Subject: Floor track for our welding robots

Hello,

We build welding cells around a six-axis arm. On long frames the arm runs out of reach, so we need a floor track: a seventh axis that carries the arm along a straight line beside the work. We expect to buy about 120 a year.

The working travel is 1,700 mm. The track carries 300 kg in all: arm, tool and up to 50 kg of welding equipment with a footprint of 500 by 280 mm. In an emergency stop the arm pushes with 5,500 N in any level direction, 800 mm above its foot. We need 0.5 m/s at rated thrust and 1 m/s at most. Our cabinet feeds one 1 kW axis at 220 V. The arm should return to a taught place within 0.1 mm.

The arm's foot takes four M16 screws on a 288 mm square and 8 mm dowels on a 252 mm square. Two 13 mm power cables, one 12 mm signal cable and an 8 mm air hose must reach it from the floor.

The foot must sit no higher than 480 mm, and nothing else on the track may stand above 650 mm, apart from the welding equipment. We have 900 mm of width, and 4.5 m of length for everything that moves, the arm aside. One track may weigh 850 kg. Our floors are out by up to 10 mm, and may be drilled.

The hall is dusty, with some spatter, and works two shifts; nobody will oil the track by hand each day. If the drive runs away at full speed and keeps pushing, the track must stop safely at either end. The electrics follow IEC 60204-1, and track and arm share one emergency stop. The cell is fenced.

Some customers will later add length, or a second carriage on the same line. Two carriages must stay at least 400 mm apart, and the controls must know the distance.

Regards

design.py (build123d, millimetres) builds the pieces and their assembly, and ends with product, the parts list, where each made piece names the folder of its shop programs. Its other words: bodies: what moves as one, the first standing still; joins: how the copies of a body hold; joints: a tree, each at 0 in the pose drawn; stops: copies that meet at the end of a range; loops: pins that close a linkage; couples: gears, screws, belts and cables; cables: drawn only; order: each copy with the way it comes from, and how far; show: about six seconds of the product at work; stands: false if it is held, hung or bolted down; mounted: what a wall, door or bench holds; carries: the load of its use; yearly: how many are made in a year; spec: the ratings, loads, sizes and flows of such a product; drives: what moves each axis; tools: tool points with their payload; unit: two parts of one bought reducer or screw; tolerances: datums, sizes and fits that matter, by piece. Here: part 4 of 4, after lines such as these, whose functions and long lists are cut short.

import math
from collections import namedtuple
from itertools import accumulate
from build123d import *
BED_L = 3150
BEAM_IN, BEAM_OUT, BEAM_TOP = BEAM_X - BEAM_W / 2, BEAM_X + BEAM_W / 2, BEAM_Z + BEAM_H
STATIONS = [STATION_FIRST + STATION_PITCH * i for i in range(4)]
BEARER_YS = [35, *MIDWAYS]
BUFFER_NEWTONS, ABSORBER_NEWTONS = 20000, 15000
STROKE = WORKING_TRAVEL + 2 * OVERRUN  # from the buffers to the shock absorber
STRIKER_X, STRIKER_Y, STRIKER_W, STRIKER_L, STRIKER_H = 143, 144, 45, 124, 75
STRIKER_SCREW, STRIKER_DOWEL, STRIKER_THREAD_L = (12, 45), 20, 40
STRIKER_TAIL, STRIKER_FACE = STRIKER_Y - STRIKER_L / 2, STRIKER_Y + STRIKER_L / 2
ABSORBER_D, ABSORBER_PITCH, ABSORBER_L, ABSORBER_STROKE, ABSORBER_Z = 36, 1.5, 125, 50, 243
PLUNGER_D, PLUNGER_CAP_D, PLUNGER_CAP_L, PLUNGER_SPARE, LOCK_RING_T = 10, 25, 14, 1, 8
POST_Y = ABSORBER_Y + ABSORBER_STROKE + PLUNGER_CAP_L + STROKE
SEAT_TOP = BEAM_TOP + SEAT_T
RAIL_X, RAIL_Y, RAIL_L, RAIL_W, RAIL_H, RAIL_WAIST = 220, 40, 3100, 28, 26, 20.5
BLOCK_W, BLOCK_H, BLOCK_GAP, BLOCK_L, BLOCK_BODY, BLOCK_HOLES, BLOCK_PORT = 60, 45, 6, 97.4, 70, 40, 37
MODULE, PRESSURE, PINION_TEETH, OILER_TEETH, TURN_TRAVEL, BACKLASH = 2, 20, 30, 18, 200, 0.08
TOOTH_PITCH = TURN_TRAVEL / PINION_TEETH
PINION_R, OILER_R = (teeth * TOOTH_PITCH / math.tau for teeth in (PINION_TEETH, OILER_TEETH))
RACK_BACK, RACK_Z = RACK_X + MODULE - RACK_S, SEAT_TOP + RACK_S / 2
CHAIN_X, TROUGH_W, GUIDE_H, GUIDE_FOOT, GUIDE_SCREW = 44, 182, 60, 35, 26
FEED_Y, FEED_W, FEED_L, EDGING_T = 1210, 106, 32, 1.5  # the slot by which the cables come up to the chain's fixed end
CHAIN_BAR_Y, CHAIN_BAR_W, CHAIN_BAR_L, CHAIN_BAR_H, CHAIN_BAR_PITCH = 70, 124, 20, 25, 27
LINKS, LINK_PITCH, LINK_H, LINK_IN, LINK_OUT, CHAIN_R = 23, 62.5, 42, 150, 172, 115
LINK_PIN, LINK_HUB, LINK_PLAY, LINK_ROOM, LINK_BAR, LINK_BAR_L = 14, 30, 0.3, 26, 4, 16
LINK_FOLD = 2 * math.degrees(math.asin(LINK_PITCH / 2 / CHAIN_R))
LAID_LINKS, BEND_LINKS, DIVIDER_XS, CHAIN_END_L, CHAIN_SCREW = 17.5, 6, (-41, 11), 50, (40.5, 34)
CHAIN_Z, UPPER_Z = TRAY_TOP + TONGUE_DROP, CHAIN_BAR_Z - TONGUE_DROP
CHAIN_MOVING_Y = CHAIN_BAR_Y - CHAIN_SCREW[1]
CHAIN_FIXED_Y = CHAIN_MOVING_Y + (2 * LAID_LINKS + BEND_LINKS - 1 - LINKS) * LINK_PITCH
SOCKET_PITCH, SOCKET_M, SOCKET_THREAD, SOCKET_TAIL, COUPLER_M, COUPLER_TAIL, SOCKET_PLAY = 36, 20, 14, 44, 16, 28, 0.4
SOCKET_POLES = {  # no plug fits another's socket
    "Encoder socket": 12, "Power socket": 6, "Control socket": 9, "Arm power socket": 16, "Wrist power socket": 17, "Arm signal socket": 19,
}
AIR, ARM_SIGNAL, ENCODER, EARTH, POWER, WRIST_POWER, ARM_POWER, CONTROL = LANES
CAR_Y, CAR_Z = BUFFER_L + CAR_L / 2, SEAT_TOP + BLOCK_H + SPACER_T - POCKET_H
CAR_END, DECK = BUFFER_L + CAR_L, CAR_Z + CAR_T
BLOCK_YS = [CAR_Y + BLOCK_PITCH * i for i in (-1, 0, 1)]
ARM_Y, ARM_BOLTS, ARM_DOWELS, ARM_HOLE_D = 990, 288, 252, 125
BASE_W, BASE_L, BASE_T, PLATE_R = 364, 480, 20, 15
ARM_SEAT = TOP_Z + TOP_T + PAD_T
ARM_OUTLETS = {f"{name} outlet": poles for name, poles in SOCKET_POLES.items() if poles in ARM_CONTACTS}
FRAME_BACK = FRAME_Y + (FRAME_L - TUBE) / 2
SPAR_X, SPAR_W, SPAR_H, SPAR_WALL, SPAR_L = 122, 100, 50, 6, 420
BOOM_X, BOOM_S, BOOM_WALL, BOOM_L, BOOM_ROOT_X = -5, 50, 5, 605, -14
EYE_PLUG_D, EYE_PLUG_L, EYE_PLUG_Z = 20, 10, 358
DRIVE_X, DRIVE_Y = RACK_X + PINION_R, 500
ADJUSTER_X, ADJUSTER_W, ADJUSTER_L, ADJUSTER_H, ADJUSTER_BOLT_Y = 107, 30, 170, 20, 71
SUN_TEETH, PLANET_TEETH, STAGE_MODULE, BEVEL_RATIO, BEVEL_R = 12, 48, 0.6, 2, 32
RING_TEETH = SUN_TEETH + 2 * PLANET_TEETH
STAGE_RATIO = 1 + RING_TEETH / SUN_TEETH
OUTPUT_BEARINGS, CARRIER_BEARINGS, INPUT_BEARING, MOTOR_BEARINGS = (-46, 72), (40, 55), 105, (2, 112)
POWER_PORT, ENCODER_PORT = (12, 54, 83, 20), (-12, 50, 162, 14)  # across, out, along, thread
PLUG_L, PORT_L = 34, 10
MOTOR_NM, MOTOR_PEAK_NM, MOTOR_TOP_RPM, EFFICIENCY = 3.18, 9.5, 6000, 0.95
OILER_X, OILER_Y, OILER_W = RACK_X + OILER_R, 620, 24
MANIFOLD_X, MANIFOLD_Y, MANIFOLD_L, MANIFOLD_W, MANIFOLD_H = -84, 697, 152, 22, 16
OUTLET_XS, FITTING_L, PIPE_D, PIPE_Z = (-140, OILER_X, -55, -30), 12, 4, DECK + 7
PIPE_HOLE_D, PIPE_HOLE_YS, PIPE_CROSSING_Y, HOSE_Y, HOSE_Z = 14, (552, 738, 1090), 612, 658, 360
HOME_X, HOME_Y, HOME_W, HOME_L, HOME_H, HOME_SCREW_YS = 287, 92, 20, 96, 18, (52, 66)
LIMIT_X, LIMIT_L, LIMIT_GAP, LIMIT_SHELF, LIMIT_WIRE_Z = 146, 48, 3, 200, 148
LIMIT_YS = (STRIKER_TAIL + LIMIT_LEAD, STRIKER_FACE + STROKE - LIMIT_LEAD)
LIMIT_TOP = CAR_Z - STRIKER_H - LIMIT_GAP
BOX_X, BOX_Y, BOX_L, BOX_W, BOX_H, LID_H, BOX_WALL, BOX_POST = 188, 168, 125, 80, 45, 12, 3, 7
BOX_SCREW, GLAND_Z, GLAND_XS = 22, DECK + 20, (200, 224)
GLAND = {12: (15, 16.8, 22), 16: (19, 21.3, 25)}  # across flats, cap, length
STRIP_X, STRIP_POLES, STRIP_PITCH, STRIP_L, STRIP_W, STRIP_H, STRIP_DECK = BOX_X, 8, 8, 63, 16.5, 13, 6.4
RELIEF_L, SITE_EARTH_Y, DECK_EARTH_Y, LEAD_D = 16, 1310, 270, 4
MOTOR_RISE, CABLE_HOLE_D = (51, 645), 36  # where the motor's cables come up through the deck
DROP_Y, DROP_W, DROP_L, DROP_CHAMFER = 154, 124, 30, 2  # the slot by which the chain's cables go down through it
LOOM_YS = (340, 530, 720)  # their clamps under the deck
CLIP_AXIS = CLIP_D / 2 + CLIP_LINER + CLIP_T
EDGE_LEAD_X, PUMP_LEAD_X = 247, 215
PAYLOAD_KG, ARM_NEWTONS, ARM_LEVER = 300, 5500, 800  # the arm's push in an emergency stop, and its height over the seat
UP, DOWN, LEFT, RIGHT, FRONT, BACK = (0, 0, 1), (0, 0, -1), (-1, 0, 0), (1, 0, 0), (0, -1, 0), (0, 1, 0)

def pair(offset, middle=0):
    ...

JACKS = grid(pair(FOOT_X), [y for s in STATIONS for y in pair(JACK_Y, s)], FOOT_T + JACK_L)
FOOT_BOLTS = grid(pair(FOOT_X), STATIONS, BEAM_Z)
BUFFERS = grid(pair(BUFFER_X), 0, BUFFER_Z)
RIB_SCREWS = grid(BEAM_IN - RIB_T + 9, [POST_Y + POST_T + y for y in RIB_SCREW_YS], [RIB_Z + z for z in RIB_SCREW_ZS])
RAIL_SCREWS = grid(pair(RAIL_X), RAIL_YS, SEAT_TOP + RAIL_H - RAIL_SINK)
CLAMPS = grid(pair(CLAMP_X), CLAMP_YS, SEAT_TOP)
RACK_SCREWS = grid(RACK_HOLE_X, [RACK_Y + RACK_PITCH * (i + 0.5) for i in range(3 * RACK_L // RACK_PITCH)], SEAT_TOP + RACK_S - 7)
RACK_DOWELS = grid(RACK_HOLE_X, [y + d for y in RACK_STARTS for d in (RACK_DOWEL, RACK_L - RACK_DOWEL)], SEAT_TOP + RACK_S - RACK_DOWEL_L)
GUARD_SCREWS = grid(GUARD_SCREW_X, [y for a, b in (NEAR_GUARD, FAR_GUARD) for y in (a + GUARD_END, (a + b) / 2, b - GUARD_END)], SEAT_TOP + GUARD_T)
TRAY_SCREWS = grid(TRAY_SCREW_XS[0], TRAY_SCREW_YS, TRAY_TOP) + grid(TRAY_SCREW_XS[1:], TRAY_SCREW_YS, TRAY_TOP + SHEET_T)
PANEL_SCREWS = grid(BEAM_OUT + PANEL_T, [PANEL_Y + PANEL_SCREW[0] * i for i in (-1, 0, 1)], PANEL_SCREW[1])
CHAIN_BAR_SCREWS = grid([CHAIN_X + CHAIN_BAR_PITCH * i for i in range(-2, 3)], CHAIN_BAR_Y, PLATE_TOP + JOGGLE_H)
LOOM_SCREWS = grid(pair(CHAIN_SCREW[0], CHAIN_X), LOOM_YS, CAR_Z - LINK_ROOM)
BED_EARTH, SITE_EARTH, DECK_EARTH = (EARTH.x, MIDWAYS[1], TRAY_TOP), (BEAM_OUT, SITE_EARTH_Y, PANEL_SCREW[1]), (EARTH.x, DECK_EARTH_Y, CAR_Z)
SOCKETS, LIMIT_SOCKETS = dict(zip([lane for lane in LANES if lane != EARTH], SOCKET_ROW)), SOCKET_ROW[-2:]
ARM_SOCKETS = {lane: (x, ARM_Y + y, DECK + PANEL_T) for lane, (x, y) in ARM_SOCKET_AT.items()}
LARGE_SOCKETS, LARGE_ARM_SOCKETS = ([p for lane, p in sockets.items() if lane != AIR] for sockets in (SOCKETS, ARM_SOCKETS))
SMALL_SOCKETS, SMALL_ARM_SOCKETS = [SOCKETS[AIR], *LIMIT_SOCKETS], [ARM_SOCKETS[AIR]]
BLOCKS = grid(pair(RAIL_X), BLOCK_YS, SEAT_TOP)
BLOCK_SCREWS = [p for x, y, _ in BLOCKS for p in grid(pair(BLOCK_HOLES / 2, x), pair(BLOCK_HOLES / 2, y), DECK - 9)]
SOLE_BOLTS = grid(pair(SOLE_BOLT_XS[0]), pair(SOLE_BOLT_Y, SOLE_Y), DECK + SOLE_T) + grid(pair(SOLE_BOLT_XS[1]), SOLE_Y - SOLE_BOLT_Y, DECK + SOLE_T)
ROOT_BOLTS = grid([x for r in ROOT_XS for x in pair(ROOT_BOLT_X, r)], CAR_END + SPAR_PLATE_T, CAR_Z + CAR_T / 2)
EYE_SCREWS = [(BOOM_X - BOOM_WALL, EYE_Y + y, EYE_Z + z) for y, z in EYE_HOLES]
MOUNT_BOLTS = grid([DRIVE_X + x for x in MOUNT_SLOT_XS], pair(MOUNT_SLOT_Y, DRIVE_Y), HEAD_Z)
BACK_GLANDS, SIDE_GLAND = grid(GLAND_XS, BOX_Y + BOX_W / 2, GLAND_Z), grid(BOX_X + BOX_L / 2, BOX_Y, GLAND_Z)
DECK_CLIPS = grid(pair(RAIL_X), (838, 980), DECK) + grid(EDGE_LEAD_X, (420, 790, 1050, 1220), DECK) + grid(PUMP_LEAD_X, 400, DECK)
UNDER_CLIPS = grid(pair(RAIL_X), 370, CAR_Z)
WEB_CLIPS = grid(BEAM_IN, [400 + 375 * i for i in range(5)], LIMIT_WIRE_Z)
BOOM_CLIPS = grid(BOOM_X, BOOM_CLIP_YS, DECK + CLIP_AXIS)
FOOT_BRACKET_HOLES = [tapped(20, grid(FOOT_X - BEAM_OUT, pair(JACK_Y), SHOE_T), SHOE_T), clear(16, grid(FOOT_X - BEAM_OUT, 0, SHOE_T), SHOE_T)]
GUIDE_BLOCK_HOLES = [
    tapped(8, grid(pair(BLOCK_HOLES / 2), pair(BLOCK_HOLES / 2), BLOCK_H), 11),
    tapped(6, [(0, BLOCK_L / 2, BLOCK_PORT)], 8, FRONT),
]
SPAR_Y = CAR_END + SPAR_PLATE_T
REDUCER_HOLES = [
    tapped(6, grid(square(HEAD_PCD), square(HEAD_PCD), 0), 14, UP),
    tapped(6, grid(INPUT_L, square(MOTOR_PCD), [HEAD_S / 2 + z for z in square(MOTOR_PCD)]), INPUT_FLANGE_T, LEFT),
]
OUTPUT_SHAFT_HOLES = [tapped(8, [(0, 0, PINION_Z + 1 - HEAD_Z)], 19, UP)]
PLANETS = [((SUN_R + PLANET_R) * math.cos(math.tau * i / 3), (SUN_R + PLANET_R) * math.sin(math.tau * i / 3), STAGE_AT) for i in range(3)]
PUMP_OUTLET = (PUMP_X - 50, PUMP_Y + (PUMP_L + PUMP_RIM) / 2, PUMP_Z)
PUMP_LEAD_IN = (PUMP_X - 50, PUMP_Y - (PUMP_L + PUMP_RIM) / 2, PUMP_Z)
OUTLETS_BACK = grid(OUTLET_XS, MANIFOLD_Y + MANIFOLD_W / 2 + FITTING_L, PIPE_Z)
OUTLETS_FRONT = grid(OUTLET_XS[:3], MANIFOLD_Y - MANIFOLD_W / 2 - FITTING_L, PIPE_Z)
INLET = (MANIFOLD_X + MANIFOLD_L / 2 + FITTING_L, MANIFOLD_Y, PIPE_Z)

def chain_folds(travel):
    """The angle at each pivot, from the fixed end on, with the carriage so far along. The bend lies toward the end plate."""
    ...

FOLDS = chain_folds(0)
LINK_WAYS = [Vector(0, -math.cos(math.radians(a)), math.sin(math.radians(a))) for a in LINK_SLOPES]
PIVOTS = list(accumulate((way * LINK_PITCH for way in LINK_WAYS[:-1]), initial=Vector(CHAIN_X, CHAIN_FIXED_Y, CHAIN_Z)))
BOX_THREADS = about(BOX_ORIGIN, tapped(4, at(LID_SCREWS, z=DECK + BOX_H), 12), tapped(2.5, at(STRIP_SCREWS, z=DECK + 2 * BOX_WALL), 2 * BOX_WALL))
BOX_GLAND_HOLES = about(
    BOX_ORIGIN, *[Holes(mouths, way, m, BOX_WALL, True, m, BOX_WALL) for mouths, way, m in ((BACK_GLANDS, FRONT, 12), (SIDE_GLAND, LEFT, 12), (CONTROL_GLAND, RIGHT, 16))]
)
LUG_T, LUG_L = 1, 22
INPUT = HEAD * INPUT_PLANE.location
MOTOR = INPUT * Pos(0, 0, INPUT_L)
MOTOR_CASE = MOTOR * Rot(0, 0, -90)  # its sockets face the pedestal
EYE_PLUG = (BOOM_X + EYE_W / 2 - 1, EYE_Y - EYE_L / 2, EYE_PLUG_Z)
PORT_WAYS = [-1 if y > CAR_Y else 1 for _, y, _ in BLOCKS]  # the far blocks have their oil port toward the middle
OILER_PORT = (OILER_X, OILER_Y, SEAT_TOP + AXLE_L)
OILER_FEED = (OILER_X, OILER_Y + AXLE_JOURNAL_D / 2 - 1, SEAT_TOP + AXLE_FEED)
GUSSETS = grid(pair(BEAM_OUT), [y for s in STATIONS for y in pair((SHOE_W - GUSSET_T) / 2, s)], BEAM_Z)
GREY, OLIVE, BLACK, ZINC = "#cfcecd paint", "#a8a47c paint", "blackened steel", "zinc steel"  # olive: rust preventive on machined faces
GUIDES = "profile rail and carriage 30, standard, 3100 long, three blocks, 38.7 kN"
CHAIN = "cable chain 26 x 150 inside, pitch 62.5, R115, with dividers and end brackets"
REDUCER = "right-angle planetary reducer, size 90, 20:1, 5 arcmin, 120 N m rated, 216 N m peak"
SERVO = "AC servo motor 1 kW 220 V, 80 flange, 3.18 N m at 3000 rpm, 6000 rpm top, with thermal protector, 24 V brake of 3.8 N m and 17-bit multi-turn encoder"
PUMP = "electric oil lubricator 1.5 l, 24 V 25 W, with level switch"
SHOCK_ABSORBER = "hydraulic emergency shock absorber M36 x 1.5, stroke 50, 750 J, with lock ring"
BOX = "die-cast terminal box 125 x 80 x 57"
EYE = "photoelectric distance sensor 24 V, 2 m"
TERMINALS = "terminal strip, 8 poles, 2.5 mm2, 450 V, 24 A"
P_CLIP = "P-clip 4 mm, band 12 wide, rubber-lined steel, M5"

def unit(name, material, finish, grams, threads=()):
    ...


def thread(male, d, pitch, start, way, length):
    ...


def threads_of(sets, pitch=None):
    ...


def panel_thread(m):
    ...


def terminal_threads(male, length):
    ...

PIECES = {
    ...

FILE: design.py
    "Absorber body": unit(SHOCK_ABSORBER, "steel", BLACK, 750, thread(True, ABSORBER_D, ABSORBER_PITCH, (0, 0, 0), DOWN, ABSORBER_L)),
    "Absorber plunger": unit(SHOCK_ABSORBER, "steel", "ground steel", 100),
    "Absorber lock ring": unit(SHOCK_ABSORBER, "steel", BLACK, 33, thread(False, ABSORBER_D, ABSORBER_PITCH, (0, 0, 0), UP, LOCK_RING_T)),
    "Rail": unit(GUIDES, "bearing steel", "ground steel", 13850),
    "Guide block": unit(GUIDES, "bearing steel", "ground steel", 880, threads_of(GUIDE_BLOCK_HOLES)),
    "Rack": unit("helical rack, module 2, 24 x 24 x 1000, hardened and ground, dowel holes pre-drilled", "steel C45", "ground steel", 4000),
    "Pinion": unit("helical pinion, module 2, 30 teeth, case-hardened and ground, bore 25 for a shrink fit", "case-hardening steel 16MnCr5", "ground steel", 650),
    "Oiling gear": unit("felt oiling gear, module 2, 18 teeth, helical", "felt", "#e6dcb4 felt", 12),
    "Reducer housing": unit(REDUCER, "aluminium", "aluminium", 1900, threads_of(REDUCER_HOLES)),
    "Output shaft": unit(REDUCER, "steel", "ground steel", 1260, threads_of(OUTPUT_SHAFT_HOLES)),
    "Shaft seal": unit(REDUCER, "rubber NBR", "black rubber", 8),
    "Planet carrier": unit(REDUCER, "steel", "ground steel", 380),
    "Planet": unit(REDUCER, "steel", "ground steel", 66),
    "Ring gear": unit(REDUCER, "steel", BLACK, 85),
    "Sun shaft": unit(REDUCER, "steel", "ground steel", 135),
    "Small bearing inner ring": unit(REDUCER, "bearing steel", "ground steel", 30),
    "Small bearing outer ring": unit(REDUCER, "bearing steel", "ground steel", 40),
    "Large bearing inner ring": unit(REDUCER, "bearing steel", "ground steel", 85),
    "Large bearing outer ring": unit(REDUCER, "bearing steel", "ground steel", 115),
    "Motor housing": unit(SERVO, "aluminium", "black paint", 1200, thread(True, POWER_PORT[3], 1, POWER_PORT[:3], DOWN, PORT_L)),
    "Motor stator": unit(SERVO, "electrical steel", "copper", 1210),
    "Motor rotor": unit(SERVO, "steel", "ground steel", 1160),
    "Motor bearing inner ring": unit(SERVO, "bearing steel", "ground steel", 30),
    "Motor bearing outer ring": unit(SERVO, "bearing steel", "ground steel", 40),
    "Motor brake": unit(SERVO, "steel", BLACK, 600),
    "Motor encoder": unit(SERVO, "PC", "green plastic", 50),
    "Motor cap": unit(SERVO, "aluminium", "black paint", 230, thread(True, ENCODER_PORT[3], 1, ENCODER_PORT[:3], DOWN, PORT_L)),
    "Power plug": unit("keyed servo power plug, 6 poles, 630 V 20 A", "brass", "nickel", 60, thread(False, POWER_PORT[3], 1, (0, 0, 0), UP, PORT_L)),
    "Encoder plug": unit("keyed encoder plug, 8 poles", "brass", "nickel", 30, thread(False, ENCODER_PORT[3], 1, (0, 0, 0), UP, PORT_L)),
    "Pump housing": unit(PUMP, "ABS", "#f7bd22 plastic", 520),
    "Pump tank": unit(PUMP, "PC", "#26241c plastic", 230),
    "Pump works": unit(PUMP, "steel", ZINC, 1300),
    "Pump hanger": unit(PUMP, "steel", "#f7bd22 paint", 300),
    "Pump rim screw": unit(PUMP, "steel", ZINC, 2),
    "Pump button": unit(PUMP, "ABS", "black plastic", 6),
    "Distributor": unit("metering oil distributor, 7 outlets for 4 mm pipe", "brass", "nickel", 400),
    "Oil fitting": unit("compression fitting M6 for 4 mm pipe", "brass", "brass", 4, thread(True, 6, 1, (0, 0, 0), DOWN, 5)),
    "Chain link": unit(CHAIN, "PA6-GF30", "black plastic", 108),
    "Chain fixed end": unit(CHAIN, "PA6-GF30", "black plastic", 90),
    "Chain moving end": unit(CHAIN, "PA6-GF30", "black plastic", 90),
    **{
        name: unit(f"keyed M23 bulkhead coupler, {poles} poles, {insert} insert, with back shell and cord grip", "brass", "nickel", 95, panel_thread(SOCKET_M))
        for couplers, insert in ((SOCKET_POLES, "male"), (ARM_OUTLETS, "finger-safe female")) for name, poles in couplers.items()
    },
    "Limit socket": unit("keyed M12 bulkhead coupler, 4 poles, with cord grip", "brass", "nickel", 35, panel_thread(COUPLER_M)),
    "Air coupler": unit("bulkhead push-in union for 8 mm air hose", "brass", "nickel", 35, panel_thread(COUPLER_M)),
    "Socket nut": unit("panel nut M20 x 1.5", "brass", "nickel", 6, thread(False, SOCKET_M, 1.5, (0, 0, 0), UP, 4)),
    "Coupler nut": unit("panel nut M16 x 1.5", "brass", "nickel", 4, thread(False, COUPLER_M, 1.5, (0, 0, 0), UP, 4)),
    "Overtravel switch": unit("inductive proximity sensor M12, 24 V, normally closed, 4 mm", "brass", "nickel", 25, thread(True, 12, 1, (0, 0, -4), DOWN, LIMIT_L - 10)),
    "Switch nut": unit("panel nut M12 x 1", "brass", "nickel", 4, thread(False, 12, 1, (0, 0, 0), UP, 4)),
    "Gland nut": unit("gland lock nut M12 x 1.5", "brass", "nickel", 3, thread(False, 12, 1.5, (0, 0, 0), UP, 4)),
    "Control gland nut": unit("gland lock nut M16 x 1.5", "brass", "nickel", 4, thread(False, 16, 1.5, (0, 0, 0), UP, 4)),
    "Home sensor": unit("side-sensing inductive proximity sensor 20 x 18 x 96, 24 V, range 8 mm", "PBT", "#3c7a72 plastic", 60),
    "Distance sensor": unit(EYE, "PBT", "#f6efd0 plastic", 190),
    "Sensor gland": unit(EYE, "PA6", "black plastic", 4),
    "Terminal box": unit(BOX, "aluminium", "#c9c493 paint", 300, threads_of(BOX_THREADS) + threads_of(BOX_GLAND_HOLES, 1.5)),
    "Box lid": unit("lid for " + BOX, "aluminium", "#c9c493 paint", 115),
    "Terminal strip": unit(TERMINALS, "pa6", "white plastic", 7.1),
    "Terminal tubes": unit(TERMINALS, "brass", "brass", 7.7, terminal_threads(False, 0.62)),
    "Terminal screws": unit(TERMINALS, ZINC, ZINC, 3.1, terminal_threads(True, 4.95)),
    "Deck grommet": unit("long rubber grommet, hole 36, bore 30, plate 24", "rubber NBR", "black rubber", 11),
    "Earth lug": unit("ring terminal M6, 4 mm2", "copper", "tin", 2),
    "Earth lock washer": unit("toothed lock washer DIN6797 A 6.4", "spring steel", ZINC, 0.3),
    "Cable clamp": unit("split strain-relief clamp for eight cables of 4 to 13 mm", "PA6", "black plastic", 46),
    "Tray grommet": unit("edge protection profile for 2 mm sheet, 262 long", "rubber NBR", "black rubber", 4),
    "Clip band": unit(P_CLIP, ZINC, ZINC, 3.9),
    "Clip liner": {**unit(P_CLIP, "rubber", "black rubber", 0.5), "flexible": True},
}
PIECES["Foot bracket"]["threads"] = threads_of(FOOT_BRACKET_HOLES[:1])  # for the levelling screws

# ---------------------------------------------------------------- Bodies, joins and order


def each(name, count=1, first=1):
    """Copies of a piece; count is a number, or the pattern that places them."""
    return [f"{name}-{first + i}" for i in range(count if isinstance(count, int) else len(count))]


def one(*names):
    return [f"{name}-1" for name in names]


def step(copies, way=UP, travel=120):
    return {"put": [copies] if isinstance(copies, str) else copies, "from": way, "travel": travel}


def group(name, *steps):
    return {"group": name, "steps": list(steps)}


def into_mesh(name):
    """Down through the deck beside the rack guard, then across under it."""
    return {"put": [name], "path": [[6, 0, 0], [0, 0, 200]]}


def both_sides(name, count, travel):
    return [step(each(name, count // 2), LEFT, travel), step(each(name, count // 2, count // 2 + 1), RIGHT, travel)]


def clips(count, first=1):
    return each("Clip band", count, first) + each("Clip liner", count, first)


def earthing(i, way=UP):
    return [step(f"{name}-{i}", way) for name in ("Earth lug", "Earth lock washer", "Earth screw")]


def named_in(steps):
    return [c for s in steps for c in (named_in(s["steps"]) if "group" in s else s["put"]) if not c.startswith("@")]


ROTATING = {
    "pinion": one("Output shaft", "Key", "Pinion", "End washer", "Pinion screw", "Small bearing inner ring", "Large bearing inner ring"),
    "carrier": one("Planet carrier") + each("Small bearing inner ring", 2, 2),
    "rotor": one("Motor rotor", "Sun shaft") + each("Motor bearing inner ring", 2) + ["Large bearing inner ring-2"],
    **{f"planet {i}": [f"Planet-{i}"] for i in (1, 2, 3)},
    "oiler": one("Oiling gear"),
}
REDUCER_PARTS = (
    one("Reducer housing", "Output shaft", "Shaft seal", "Planet carrier", "Ring gear", "Sun shaft") + each("Planet", 3)
    + each("Small bearing inner ring", 3) + each("Small bearing outer ring", 3) + each("Large bearing inner ring", 2) + each("Large bearing outer ring", 2)
)
MOTOR_PARTS = (
    one("Motor housing", "Motor stator", "Motor rotor", "Motor brake", "Motor encoder", "Motor cap")
    + each("Motor bearing inner ring", 2) + each("Motor bearing outer ring", 2)
)

PADS = each("Right hand pad", 2) + each("Left hand pad", 2)
BED_TIES = each("Cross member", STATIONS) + each("Tray bearer", BEARER_YS)
ARM_COUPLERS = one(*ARM_OUTLETS) + ["Air coupler-2"]
FIRST_UNDER_CLIP, FIRST_WEB_CLIP = len(DECK_CLIPS) + 1, len(DECK_CLIPS + UNDER_CLIPS) + 1
FIRST_BOOM_CLIP = FIRST_WEB_CLIP + len(WEB_CLIPS)

# MIG fillet and butt welds; the seats are stitch-welded. The bed is stress-relieved after its last seam, before any machining.
WELDS = [
    *[(c, beam) for c in BED_TIES for beam in one("Left beam", "Right beam")],
    *[(f"{end} {side} seat-1", f"{side.title()} beam-1") for end in ("Near", "Far") for side in ("left", "right")],
    *[(c, "Left beam-1") for c in each("Joint flange", 2) + each("Foot bracket", 4) + each("Foot gusset", 8)],
    *[(c, "Right beam-1") for c in each("Joint flange", 2, 3) + each("Foot bracket", 4, 5) + each("Foot gusset", 8, 9)],
    *[(c, f"Foot bracket-{i // 2 + 1}") for i, c in enumerate(each("Foot gusset", GUSSETS))],
    ("Near left seat-1", "Far left seat-1"), ("Near right seat-1", "Far right seat-1"), ("Guide tab-1", "Right guide-1"), ("Stop post-1", "Stop rib-1"),
    ("Pedestal step-1", "Pedestal base-1"), ("Pedestal riser-1", "Pedestal step-1"), ("Pedestal riser-1", "Pedestal top-1"),
    *[(c, "Pedestal top-1") for c in PADS],
    *[(c, "Frame sole-1") for c in each("Frame leg", 2) + each("Frame side sill", 2) + one("Frame back sill")],
    *[(f"Frame side sill-{i}", c) for i in (1, 2) for c in (f"Frame leg-{i}", "Frame back sill-1")],
    *[(c, "Frame middle bar-1") for c in each("Frame leg", 2) + each("Frame side bar", 2)],
    *[(a, b) for a in each("Frame side bar", 2) for b in each("Frame long bar", 2)],
    *[(a, b) for a in each("Frame strap", 2) for b in one("Frame middle bar") + each("Frame long bar", 2)],
    *[(f"Spacer arm-{i}", f"{end} plate-{i}") for i in (1, 2) for end in ("Root", "Nose")],
    ("Sensor arm-1", "Root plate-3"),
]
# Dowels m6 in H7 holes are a tapped-in transition fit, and stand in blind holes
PRESSED = [
    *[(c, f"Rack-{i // 2 + 1}") for i, c in enumerate(each("Rack dowel", RACK_DOWELS))],
    *[(c, "Carriage plate-1") for c in each("Pedestal dowel", 2) + each("Striker dowel", 2)],
    ("Output shaft-1", "Pinion-1"),
]

# Socket screws are class 12.9. Those on the carriage and the feet's studs go in with thread locker, which also seals the oiler's screw.
BED_STEPS = [
    {"put": one("Left beam")},
    step(BED_TIES, RIGHT),
    step("Right beam-1", RIGHT),
    step(one("Near left seat", "Near right seat")),
    step(one("Far left seat", "Far right seat")),
    *both_sides("Joint flange", 4, 80), *both_sides("Foot bracket", 8, 120), *both_sides("Foot gusset", 16, 120),
    group("far stop", step("Stop rib-1"), step("Stop post-1", FRONT)),
    step("@far stop", LEFT), step(each("Stop rib screw", RIB_SCREWS), LEFT),
    step(each("Levelling nut", JACKS)), step(each("Levelling screw", JACKS)), *both_sides("Foot plate", 8, 200),
    step(each("Foot bolt", 8)), step(each("Foot washer", 8)), step(each("Foot nut", 8)),
    step(each("Rail", 2)), step(each("Rail clamp", CLAMPS)), step(each("Clamp screw", CLAMPS)), step(each("Rail screw", RAIL_SCREWS)),
    *[step([f"Guide block-{i + 1}", f"Guide block-{i + 4}"], BACK, BED_L - y) for i, y in enumerate(BLOCK_YS)],
    step([f"Oil fitting-{i}" for i in (1, 2, 4, 5)], BACK, 30), step(["Oil fitting-3", "Oil fitting-6"], FRONT, 30),
    # Each rack is set to the last with a gauge rack across the joint and screwed down; its dowel holes are then reamed together with the seat.
    *[step(c) for c in each("Rack", 3)], step(each("Rack screw", RACK_SCREWS)), step(each("Rack dowel", RACK_DOWELS)),
    step("Rack guard-1"), step("Far rack guard-1"), step(each("Guard screw", GUARD_SCREWS)),
    step("Tray-1", FRONT, BED_L), step("Tray grommet-1"), step("Bonding washer-1", LEFT, 40), step("Bonding bolt-1", LEFT, 40),
    *[s for i in (1, 2) for s in (
        group(f"switch {i}", step(f"Switch cleat-{i}"), step(f"Overtravel switch-{i}"), step(f"Switch nut-{i}"), step(f"Switch nut-{i + 2}", DOWN)),
        step(f"@switch {i}"),
    )],
    step(clips(WEB_CLIPS, FIRST_WEB_CLIP), LEFT, 40), step(each("Cleat screw", 4) + each("Clip screw", WEB_CLIPS, FIRST_WEB_CLIP), LEFT, 40),
    group("right guide", step("Right guide-1"), step("Guide tab-1", BACK)),
    {"put": ["@right guide"], "path": [[-40, 0, 0], [0, 0, 200]]},
    step("Left guide-1"), step(each("Tray screw", TRAY_SCREWS), travel=60),
    group(
        "socket panel", step("Socket panel-1"), step(one(*SOCKET_POLES, "Air coupler") + each("Limit socket", 2), RIGHT, 70),
        step(each("Socket nut", LARGE_SOCKETS) + each("Coupler nut", SMALL_SOCKETS), LEFT, 70),
    ),
    step("@socket panel", RIGHT), step(each("Panel screw", PANEL_SCREWS), RIGHT, 30), *earthing(1), *earthing(2, RIGHT),
    step("Zero block-1", RIGHT), step(each("Zero block screw", 2), RIGHT, 30),
    step("Chain fixed end-1"), step("Cable clamp-1"), step(each("Chain screw", 2)),
]
CARRIAGE_STEPS = [
    group(
        "carriage plate", step("Carriage plate-1"), step(each("Block spacer", BLOCKS) + each("Buffer pad", 2), DOWN),
        step(each("Spacer screw", BLOCKS) + each("Buffer pad screw", 4), DOWN),
        step("Striker-1", DOWN), step(each("Striker screw", 4)), step(each("Striker dowel", 2)),
        step(one("Absorber body", "Absorber plunger", "Absorber lock ring"), FRONT, 220),
        step(each("Cable clamp", LOOM_YS, 3), DOWN), step(each("Cable clamp screw", LOOM_SCREWS), DOWN), *earthing(3, DOWN),
        step("Pinion guard-1", DOWN), step(each("Pinion guard screw", 4), DOWN),
        step(clips(UNDER_CLIPS, FIRST_UNDER_CLIP), DOWN),
        step(each("Clip screw", UNDER_CLIPS, FIRST_UNDER_CLIP), DOWN),
        step("Sensor bracket-1", RIGHT), step(each("Sensor bracket screw", 2), RIGHT), step("Home sensor-1", DOWN), step(each("Home sensor screw", 2), DOWN),
    ),
    step("@carriage plate", travel=200),  # straight down: the spacers' lips lead it onto the blocks
    step(each("Block screw", BLOCK_SCREWS)), step(clips(DECK_CLIPS)), step(each("Clip screw", DECK_CLIPS)),
    group(
        "oiler", step("Oiler cover-1"), step("Oiler axle-1", DOWN), step("Axle nut-1"), step("Oil fitting-7"),
        step("Oiling gear-1", DOWN), step("Oiler washer-1", DOWN), step("Oiler screw-1", DOWN),
    ),
    into_mesh("@oiler"), step(each("Cover screw", 2)),
    group(
        "arm sockets", step("Arm socket plate-1"), step(ARM_COUPLERS),
        step(each("Socket nut", LARGE_ARM_SOCKETS, len(LARGE_SOCKETS) + 1) + each("Coupler nut", 1, len(SMALL_SOCKETS) + 1), DOWN),
    ),
    step("@arm sockets"), step(each("Socket plate screw", 4)),
    step("Adjusting block-1"), step(each("Adjusting block bolt", 2)),
    group(
        "drive", step("Reducer plate-1"), step(REDUCER_PARTS), step(each("Reducer screw", 4), DOWN),
        step("Key-1", RIGHT, 20), step("Pinion-1", DOWN), step("End washer-1", DOWN), step("Pinion screw-1", DOWN),
        step(MOTOR_PARTS, RIGHT), step(each("Motor screw", 4), RIGHT, 220), step(one("Power plug", "Encoder plug"), LEFT, 15),
    ),
    into_mesh("@drive"),
    step(each("Mount washer", MOUNT_BOLTS)), step(each("Mount bolt", MOUNT_BOLTS)),
    step(each("Push screw nut", 2), RIGHT), step(each("Push screw", 2) + one("Pull screw"), RIGHT, 240),
    # Riser to step is welded from outside, in the open; top and base follow from inside, through the windows.
    group("pedestal", step("Pedestal step-1"), step("Pedestal riser-1"), step("Pedestal top-1"), step(PADS), step("Pedestal base-1", DOWN)),
    step("@pedestal"), step(each("Pedestal washer", 8)), step(each("Pedestal bolt", 8), travel=150), step(each("Pedestal dowel", 2)),
    step(one("Distributor", "Pump upright", "Terminal box", "Cable stand")),
    step(each("Distributor screw", 2) + each("Upright bolt", 2) + each("Box screw", 2) + each("Stand bolt", 2)),

    step(one("Pump housing", "Pump tank", "Pump works", "Pump hanger", "Pump button") + each("Pump rim screw", 4), RIGHT),
    step(each("Pump bolt", 2), LEFT, 50), step(each("Pump nut", 2), RIGHT, 50),
    step(each("Gland nut", 3) + one("Control gland nut")), step(each("Gland", 2), BACK, 30), step("Gland-3", RIGHT, 30), step("Control gland-1", LEFT, 30),
    step(one("Terminal strip", "Terminal tubes", "Terminal screws") + one("Deck grommet")), step(each("Strip screw", 2)),
    step("Box lid-1"), step(each("Lid screw", 4)),
    step("Cable plate-1"), step(each("Cable plate screw", 4)),
    group("moving end", step("Chain bar-1"), step("Chain moving end-1", DOWN), step("Cable clamp-2", DOWN), step(each("Chain screw", 2, 3), DOWN)),
    {"put": ["@moving end"], "path": [[0, 0, -CHAIN_BAR_H], [0, -250, 0]]}, step(each("Chain bar screw", CHAIN_BAR_SCREWS)),
    step("Pointer-1"), step(each("Pointer screw", 2), RIGHT, 60),
    group(
        "frame", step("Frame sole-1"), step(each("Frame leg", 2)), step(each("Frame side sill", 2)), step("Frame back sill-1"),
        step("Frame middle bar-1"), step(each("Frame side bar", 2)), step(each("Frame long bar", 2)), step(each("Frame strap", 2)),
    ),
    step("@frame", travel=300), step(each("Frame bolt", SOLE_BOLTS), travel=60),
    *[group(f"spacer arm {i}", step(f"Root plate-{i}"), step(f"Spacer arm-{i}", BACK), step(f"Nose plate-{i}", BACK)) for i in (1, 2)],
    group(
        "sensor arm", step("Root plate-3"), step("Sensor arm-1", BACK),
        step(clips(BOOM_CLIPS, FIRST_BOOM_CLIP), RIGHT, 40), step(each("Clip screw", BOOM_CLIPS, FIRST_BOOM_CLIP), RIGHT, 40),
    ),
    step("@spacer arm 1"), step("@spacer arm 2"), step("@sensor arm"), step(each("Root bolt", ROOT_BOLTS), BACK, 60),
    step(one("Distance sensor", "Sensor gland")), step(each("Distance sensor screw", EYE_SCREWS), LEFT, 70), step(each("Distance sensor nut", EYE_SCREWS), RIGHT, 30),
]
END_STEPS = [
    *[{"put": [c], "in_place": "opened"} for c in each("Chain link", LINKS)],  # the cheeks spring open over the pins
    group(
        "end plate", step("End plate-1"), step(each("Stop block", 2) + each("Buffer", 2) + each("Buffer stud", 2), BACK),
        step(each("Stop block screw", 4), BACK), step(each("Buffer washer", 2), FRONT), step(each("Buffer nut", 2), FRONT),
    ),
    step("@end plate", FRONT, 200), step(each("End plate washer", 4), FRONT), step(each("End plate bolt", 4), FRONT), step(each("End plate nut", 4), BACK, 40),
    step(each("Joint bolt", 2), BACK), step(each("Joint nut", 2), FRONT, 60),
    step("Home flag-1", RIGHT), step(each("Flag screw", 2), RIGHT, 30),
]

# ---------------------------------------------------------------- Cables and pipes


def run(body, radius, *corners):
    """Straight runs through the corners, each corner rounded."""
    corners = [Vector(c) for c in corners]
    ways = [(b - a).normalized() for a, b in zip(corners, corners[1:])]
    points = [(corners[0], ways[0])]
    for corner, before, after in zip(corners[1:], ways, ways[1:]):
        lead = radius * math.tan(math.radians(before.get_angle(after)) / 2)
        points += [(corner - before * lead, before), (corner + after * lead, after)]
    return [[body, list(p), list(way)] for p, way in points + [(corners[-1], ways[-1])]]


def cable(d, finish, *runs):
    return {"d": d, "finish": finish, "through": [point for r in runs for point in r]}


def through_chain(lane, on_bed, on_carriage):
    """Along the bed to the fixed end, through every link, and on from the moving end."""
    radius = 3 * lane.d + 1
    links = [[f"link {i + 1}", [lane.x, *list(p + way * LINK_PITCH / 2)[1:]], list(way)] for i, (p, way) in enumerate(zip(PIVOTS[:-1], LINK_WAYS))]
    return cable(
        lane.d, lane.finish, run("bed", radius, *on_bed, (lane.x, CHAIN_FIXED_Y + CHAIN_END_L / 2, CHAIN_Z)), links,
        run("carriage", radius, (lane.x, CHAIN_MOVING_Y + CHAIN_END_L / 2, UPPER_Z), *on_carriage),
    )


def tail_of(lane):
    return COUPLER_TAIL if lane == AIR else SOCKET_TAIL


def from_panel(lane):
    """Out of its socket, under the right beam and the tray, and up through the tray's slot."""
    x, y, z = SOCKETS[lane]
    left, right = pair(FEED_W / 2 - lane.d - EDGING_T, CHAIN_X)
    slot_x = min(max(lane.x, left), right)
    return [(x - tail_of(lane), y, z), (slot_x, y, z), (slot_x, FEED_Y, z), (slot_x, FEED_Y, CHAIN_Z), (lane.x, CHAIN_FIXED_Y + CHAIN_END_L, CHAIN_Z)]


def down_the_slot(lane):
    """Through the stand's window, and down through the deck behind it."""
    return [(lane.x, DROP_Y, UPPER_Z), (lane.x, DROP_Y, CAR_Z - LINK_ROOM)]


def under_deck(lane):
    """From the slot into the first of the clamps under the deck."""
    return [*down_the_slot(lane), (lane.x, LOOM_YS[0] - 2 * RELIEF_L, LOOM_Z)]


def to_motor(lane, port):
    """Up through the deck again, and along the motor's side into a plug."""
    plug = (MOTOR_CASE * Pos(port[0], port[1], port[2] - PLUG_L + 5)).position
    x, y = (lane.x + MOTOR_RISE[0]) / 2, MOTOR_RISE[1]
    return [*under_deck(lane), (lane.x, LOOM_YS[1] + RELIEF_L, LOOM_Z), (x, y, LOOM_Z), (x, y, DECK + 12), (x, plug.Y, plug.Z), plug]


def to_arm(lane):
    """On to the pedestal, and up into its socket."""
    x, y, z = ARM_SOCKETS[lane]
    low = z - tail_of(lane) - 3 * lane.d - 3
    return [*under_deck(lane), (lane.x, LOOM_YS[-1] + 2 * RELIEF_L, LOOM_Z), (x, y - 80, low), (x, y, low), (x, y, z - tail_of(lane))]


def to_box():
    """Through the stand's window, round behind the other cables, and through a gland to the terminal strip."""
    return [(CONTROL.x, BOX_Y, UPPER_Z), (ARM_SIGNAL.x, BOX_Y, GLAND_Z), (STRIP_START, BOX_Y, GLAND_Z)]


def from_lug(lug, way=1):
    """Out of its barrel, toward the end plate; way is -1 for a lug that hangs."""
    x, y, z = Vector(lug) + Vector(0, -LUG_L, way * 3.2)
    return [(x, y, z), (x, y - 20, z)]


def oil_pipe(*corners):
    return cable(PIPE_D, "copper", run("carriage", 13, *corners))


def block_pipes(side):
    """From the distributor to the near, middle and far block on one side."""
    x, port_z, under = side * RAIL_X, SEAT_TOP + BLOCK_PORT, CAR_Z - CLIP_AXIS
    near_hole, middle_hole, far_hole = PIPE_HOLE_YS
    near, middle, far = (y + way * (BLOCK_L / 2 + FITTING_L) for y, way in zip(BLOCK_YS, PORT_WAYS))
    a, b, c = (OUTLETS_FRONT[0], *OUTLETS_BACK[:2]) if side < 0 else (OUTLETS_FRONT[2], OUTLETS_BACK[3], OUTLETS_BACK[2])
    lane, row = side * (BASE_W / 2 - 16), middle_hole + 6
    across = [(lane, a[1] - 20, PIPE_Z)] if side < 0 else [(0, PIPE_CROSSING_Y, PIPE_Z), (lane, PIPE_CROSSING_Y, PIPE_Z)]
    return [
        oil_pipe(
            a, (a[0], a[1] - 20, PIPE_Z), *across, (lane, near_hole, PIPE_Z), (x, near_hole, PIPE_Z), (x, near_hole, under - 6),
            (x, near_hole - 120, under), (x, near + 90, under), (x, near + 30, port_z), (x, near, port_z),
        ),
        oil_pipe(b, (b[0], middle_hole, PIPE_Z), (x, middle_hole, PIPE_Z), (x, middle_hole, port_z), (x, middle, port_z)),
        oil_pipe(
            c, (c[0], row, PIPE_Z), (x - side * 20, row, PIPE_Z), (x, row + 60, DECK + CLIP_AXIS), (x, far_hole - 80, DECK + CLIP_AXIS),
            (x, far_hole, PIPE_Z), (x, far_hole, port_z), (x, far, port_z),
        ),
    ]


def from_strip(gland, *corners):
    """A lead from the terminal strip, out through a gland in the back of the box."""
    x, y, z = gland
    return cable(LEAD_D, "grey rubber", run("carriage", 13, (min(x, STRIP_END), BOX_Y + STRIP_W / 2, z - 1), (x, y - 12, z), (x, y + GLAND[12][2] + 15, z), *corners))


def switch_lead(y, socket):
    """Clipped along the beam's web, then down past the tray's edge and under the beam to a socket of its own."""
    (x, drop, z), web = socket, BEAM_IN - CLIP_AXIS
    way = math.copysign(1, drop - y)
    return cable(LEAD_D, "grey rubber", run(
        "bed", 13, (LIMIT_X, y, LIMIT_TOP - LIMIT_L), (LIMIT_X, y, LIMIT_WIRE_Z), (web, y + way * 60, LIMIT_WIRE_Z), (web, drop, LIMIT_WIRE_Z),
        (web, drop, z), (x - COUPLER_TAIL, drop, z),
    ))


LOOM_Z, LEAD_Z = CAR_Z - LINK_ROOM / 2, DECK + CLIP_AXIS
STRIP_START, STRIP_END = pair(STRIP_L / 2 - 0.5, STRIP_X)
HOME_Z, GAP_X, EYE_LEAD_Y = DECK - HOME_H / 2, (BOOM_ROOT_X + SPAR_X) / 2, EYE_PLUG[1] - EYE_PLUG_L / 2

# The cabinet (isolator, breaker, servo amplifier, fused 24 V supply, PLC, safety relay) and the arm's controller stand apart; every cable ends at a socket of its own on the panel.
# Rails: 3 x 220 V from the amplifier, 5.7 A and 17 A peak; 24 V from the cabinet, 1.7 A; 5 V from the amplifier, 0.15 A.
# Motor: amplifier, power socket (20 A), power cable 4 x 1 mm2. Brake: the amplifier's 24 V brake output, 0.5 A, on 2 x 0.5 mm2 in the same cable.
# Encoder and the motor's thermal protector: the amplifier's feedback input, encoder socket, four screened pairs.
# Pump (1.05 A, PLC output), its level switch, home and distance sensors (PLC inputs): control socket, control cable 7 x 0.5 mm2, terminal strip, a lead each.
# Overtravel switches: the amplifier's two limit inputs, a limit socket and a lead each.
# The arm, from its controller to the outlets under the pedestal: motors and brakes of axes 1 to 3 on one cable of 12 x 1.5 mm2, those of the wrist
# on a second, encoders and tool signals on nine screened pairs, and air in an 8 mm hose. Its power couplers are ordered for 250 V, 8 A and 1.5 mm2.
# Earth: the motor's in the power cable; the cabinet's conductor goes to the lug beside the panel, and a lead in the chain bonds the carriage to the bed.
# The chain bends its thickest cables at 8.8 diameters; they are made for 7.5.
# The emergency stop is the cell's, of category 1 on two channels: the motor brakes and holds until the arm stands too; then its torque is cut and the brake drops.
CABLES = [
    through_chain(POWER, from_panel(POWER), to_motor(POWER, POWER_PORT)),
    through_chain(ENCODER, from_panel(ENCODER), to_motor(ENCODER, ENCODER_PORT)),
    through_chain(CONTROL, from_panel(CONTROL), to_box()),
    through_chain(EARTH, [*from_lug(BED_EARTH), (EARTH.x, FEED_Y, CHAIN_Z)], down_the_slot(EARTH) + from_lug(DECK_EARTH, -1)[::-1]),
    *[through_chain(lane, from_panel(lane), to_arm(lane)) for lane in ARM_SOCKETS],
    *map(switch_lead, LIMIT_YS, LIMIT_SOCKETS),
    from_strip(
        BACK_GLANDS[0], (PUMP_LEAD_X, FRAME_BACK, LEAD_Z), (PUMP_LEAD_X, DRIVE_Y - 20, LEAD_Z), (PUMP_LEAD_IN[0], DRIVE_Y + 30, LEAD_Z),
        (*PUMP_LEAD_IN[:2], LEAD_Z + 20), PUMP_LEAD_IN,
    ),
    from_strip(
        BACK_GLANDS[1], (EDGE_LEAD_X, FRAME_BACK, LEAD_Z), (EDGE_LEAD_X, CAR_END - 12, LEAD_Z), (GAP_X, CAR_END - 12, LEAD_Z), (GAP_X, SPAR_Y + 20, LEAD_Z),
        (BOOM_X + CLIP_AXIS, SPAR_Y + 80, LEAD_Z), (BOOM_X + CLIP_AXIS, EYE_LEAD_Y - 50, LEAD_Z),
        (EYE_PLUG[0], EYE_LEAD_Y, LEAD_Z), (EYE_PLUG[0], EYE_LEAD_Y, EYE_PLUG_Z - LEAD_D),
    ),
    cable(LEAD_D, "grey rubber", run(
        "carriage", 13, (STRIP_END + 1, BOX_Y, GLAND_Z), (HOME_X, BOX_Y, GLAND_Z), (HOME_X, BOX_Y, HOME_Z), (HOME_X, HOME_Y + HOME_L / 2, HOME_Z),
    )),
    oil_pipe(PUMP_OUTLET, (*PUMP_OUTLET[:2], PIPE_Z + 8), (ADJUSTER_X, PUMP_OUTLET[1], PIPE_Z + 8), (INLET[0] + 50, MANIFOLD_Y, PIPE_Z), INLET),
    cable(PIPE_D, "white plastic", run(  # a nylon hose, which comes off for a change of the felt gear
        "carriage", 13, OUTLETS_FRONT[1], (OILER_X, HOSE_Y, PIPE_Z), (OILER_X, HOSE_Y, HOSE_Z), (OILER_X, OILER_Y, HOSE_Z), (OILER_X, OILER_Y, OILER_PORT[2] + FITTING_L),
    )),
    *block_pipes(-1),
    *block_pipes(1),
]

# ---------------------------------------------------------------- Product


def hinge(name, on, place, axis):
    return {"name": name, "type": "hinge", "on": on, "moves": name, "at": list(place), "axis": axis}


# The lower run is hinged link by link from the bed, the rest from the carriage; the pin between them closes the chain.
BED_LINKS = int(LAID_LINKS)
CHAIN_BODIES = ["bed", *(f"link {i + 1}" for i in range(LINKS)), "carriage"]
LINK_PIVOTS = {n: n - (n <= BED_LINKS) for n in range(1, LINKS + 1)}


def link_hinge(n, pivot):
    on, axis = (n - 1, LEFT) if n <= BED_LINKS else (n + 1, RIGHT)
    return {**hinge(CHAIN_BODIES[n], CHAIN_BODIES[on], PIVOTS[pivot], axis), "range": [-FOLDS[pivot], LINK_FOLD - FOLDS[pivot]], "limp": True}


def chain_pose(travel):
    folds = chain_folds(travel)
    return {CHAIN_BODIES[n]: folds[pivot] - FOLDS[pivot] for n, pivot in LINK_PIVOTS.items()}


def shuttle(seconds=6, moves=120):
    places = [round(STROKE * math.sin(math.pi * (i + 1) / moves) ** 2, 2) for i in range(moves)]
    return [{"move": {"travel": s, **chain_pose(s)}, "seconds": seconds / moves, "steady": True} for s in places]


RATIO = STAGE_RATIO * BEVEL_RATIO
TOP_SPEED = MOTOR_TOP_RPM / 60 / RATIO * TURN_TRAVEL
THRUST, PEAK_THRUST = (math.floor(nm * RATIO * EFFICIENCY * 100 / PINION_R) * 10 for nm in (MOTOR_NM, MOTOR_PEAK_NM))

product = {
    "name": "Robot floor track (seventh axis)",
    "yearly": 120,
    "pieces": PIECES,
    "bodies": {
        "bed": one("Left beam"),
        "carriage": [c for c in named_in(CARRIAGE_STEPS) if not any(c in body for body in ROTATING.values())]
        + each("Guide block", BLOCKS) + each("Oil fitting", BLOCKS),
        **ROTATING,
        **{f"link {i + 1}": [c] for i, c in enumerate(each("Chain link", LINKS))},
    },
    "joins": [[a, b, "weld"] for a, b in WELDS] + [[a, b, "press"] for a, b in PRESSED]
    + [["Deck grommet-1", "Carriage plate-1", "snap"], ["Tray grommet-1", "Tray-1", "snap"]],
    "joints": [
        {"name": "travel", "type": "slide", "on": "bed", "moves": "carriage", "at": [0, CAR_Y, SEAT_TOP + RAIL_H], "axis": BACK, "range": [0, STROKE]},
        hinge("pinion", "carriage", (DRIVE_X, DRIVE_Y, RACK_Z), UP),
        hinge("carrier", "carriage", (INPUT * Pos(0, 0, CARRIER_BEARINGS[1])).position, RIGHT),
        hinge("rotor", "carriage", MOTOR.position, RIGHT),
        *[hinge(f"planet {i + 1}", "carrier", (INPUT * Pos(p)).position, RIGHT) for i, p in enumerate(PLANETS)],
        hinge("oiler", "carriage", (OILER_X, OILER_Y, RACK_Z), UP),
        *[link_hinge(n, pivot) for n, pivot in LINK_PIVOTS.items()],
    ],
    "loops": [{"between": CHAIN_BODIES[BED_LINKS : BED_LINKS + 2], "at": list(PIVOTS[BED_LINKS]), "axis": RIGHT}],
    # The range ends where the buffers and the shock absorber touch; the steel stops lie beyond their strokes.
    "stops": [
        {"joint": "travel", "at": 0, "between": ["Carriage plate-1", "Buffer-1"]},
        {"joint": "travel", "at": STROKE, "between": ["Absorber plunger-1", "Stop post-1"]},
    ],
    "couples": [
        {"follows": "pinion", "drive": "travel", "ratio": 360 / TURN_TRAVEL, "between": ["Pinion-1", "Rack-1"]},
        {"follows": "oiler", "drive": "travel", "ratio": 360 / (OILER_TEETH * TOOTH_PITCH), "between": ["Oiling gear-1", "Rack-1"]},
        {"follows": "carrier", "drive": "pinion", "ratio": BEVEL_RATIO, "between": ["Planet carrier-1", "Output shaft-1"], "unit": True},
        {"follows": "rotor", "drive": "carrier", "ratio": STAGE_RATIO, "between": ["Sun shaft-1", "Planet carrier-1"], "unit": True},
        *[{"follows": f"planet {i}", "drive": "carrier", "ratio": -RING_TEETH / PLANET_TEETH, "between": [f"Planet-{i}", "Planet carrier-1"], "unit": True} for i in (1, 2, 3)],
    ],
    # The rated thrust holds up to 500 mm/s, where the motor gives its 1 kW, and falls to half at the top speed
    "drives": [{"joint": "travel", "by": ["Motor stator-1", "Motor rotor-1"], "rated": THRUST, "peak": PEAK_THRUST, "speed": TOP_SPEED, "brake": True}],
    "tools": [{"on": "Pedestal top-1", "at": [0, ARM_Y, ARM_SEAT], "payload_kg": PAYLOAD_KG}],
    "cables": CABLES,
    "order": BED_STEPS + CARRIAGE_STEPS + END_STEPS,
    "show": shuttle(),
    "carries": [{"on": PADS, "newtons": PAYLOAD_KG * 9.81}, {"on": each("Frame strap", 2), "newtons": 500}],
    # The site's anchors hold the eight foot plates to the floor, four to each, inside the cell's fence.
    "stands": False,
    "mounted": each("Foot plate", FOOT_BOLTS),
    "tolerances": {"together": [["Carriage plate", "Striker"], ["Carriage plate", "Pedestal base"]]},
    "spec": {
        "grams": 710000, "volts": 220, "watts": 1000,
        "loads": [
            *[{"on": "End plate-1", "newtons": BUFFER_NEWTONS, "way": FRONT, "at": p} for p in BUFFERS],
            {"on": "Stop post-1", "newtons": ABSORBER_NEWTONS, "way": BACK, "at": (STRIKER_X, POST_Y, ABSORBER_Z)},
            {"on": "Striker-1", "newtons": ABSORBER_NEWTONS, "way": FRONT, "at": (STRIKER_X, STRIKER_TAIL + STRIKER_THREAD_L, ABSORBER_Z)},
            *[{"on": "Pedestal top-1", "newtons": ARM_NEWTONS, "way": way, "at": (0, ARM_Y, ARM_SEAT + ARM_LEVER)} for way in (RIGHT, BACK)],
        ],
        # The oiler's branch, after its metering valve; the other six end in the blocks' own ports.
        "flows": [{"of": "oil", "bar": 1, "in": (OILER_X, OILER_Y, OILER_PORT[2] + FITTING_L - 2), "out": OILER_FEED, "bore": 2}],
    },
}
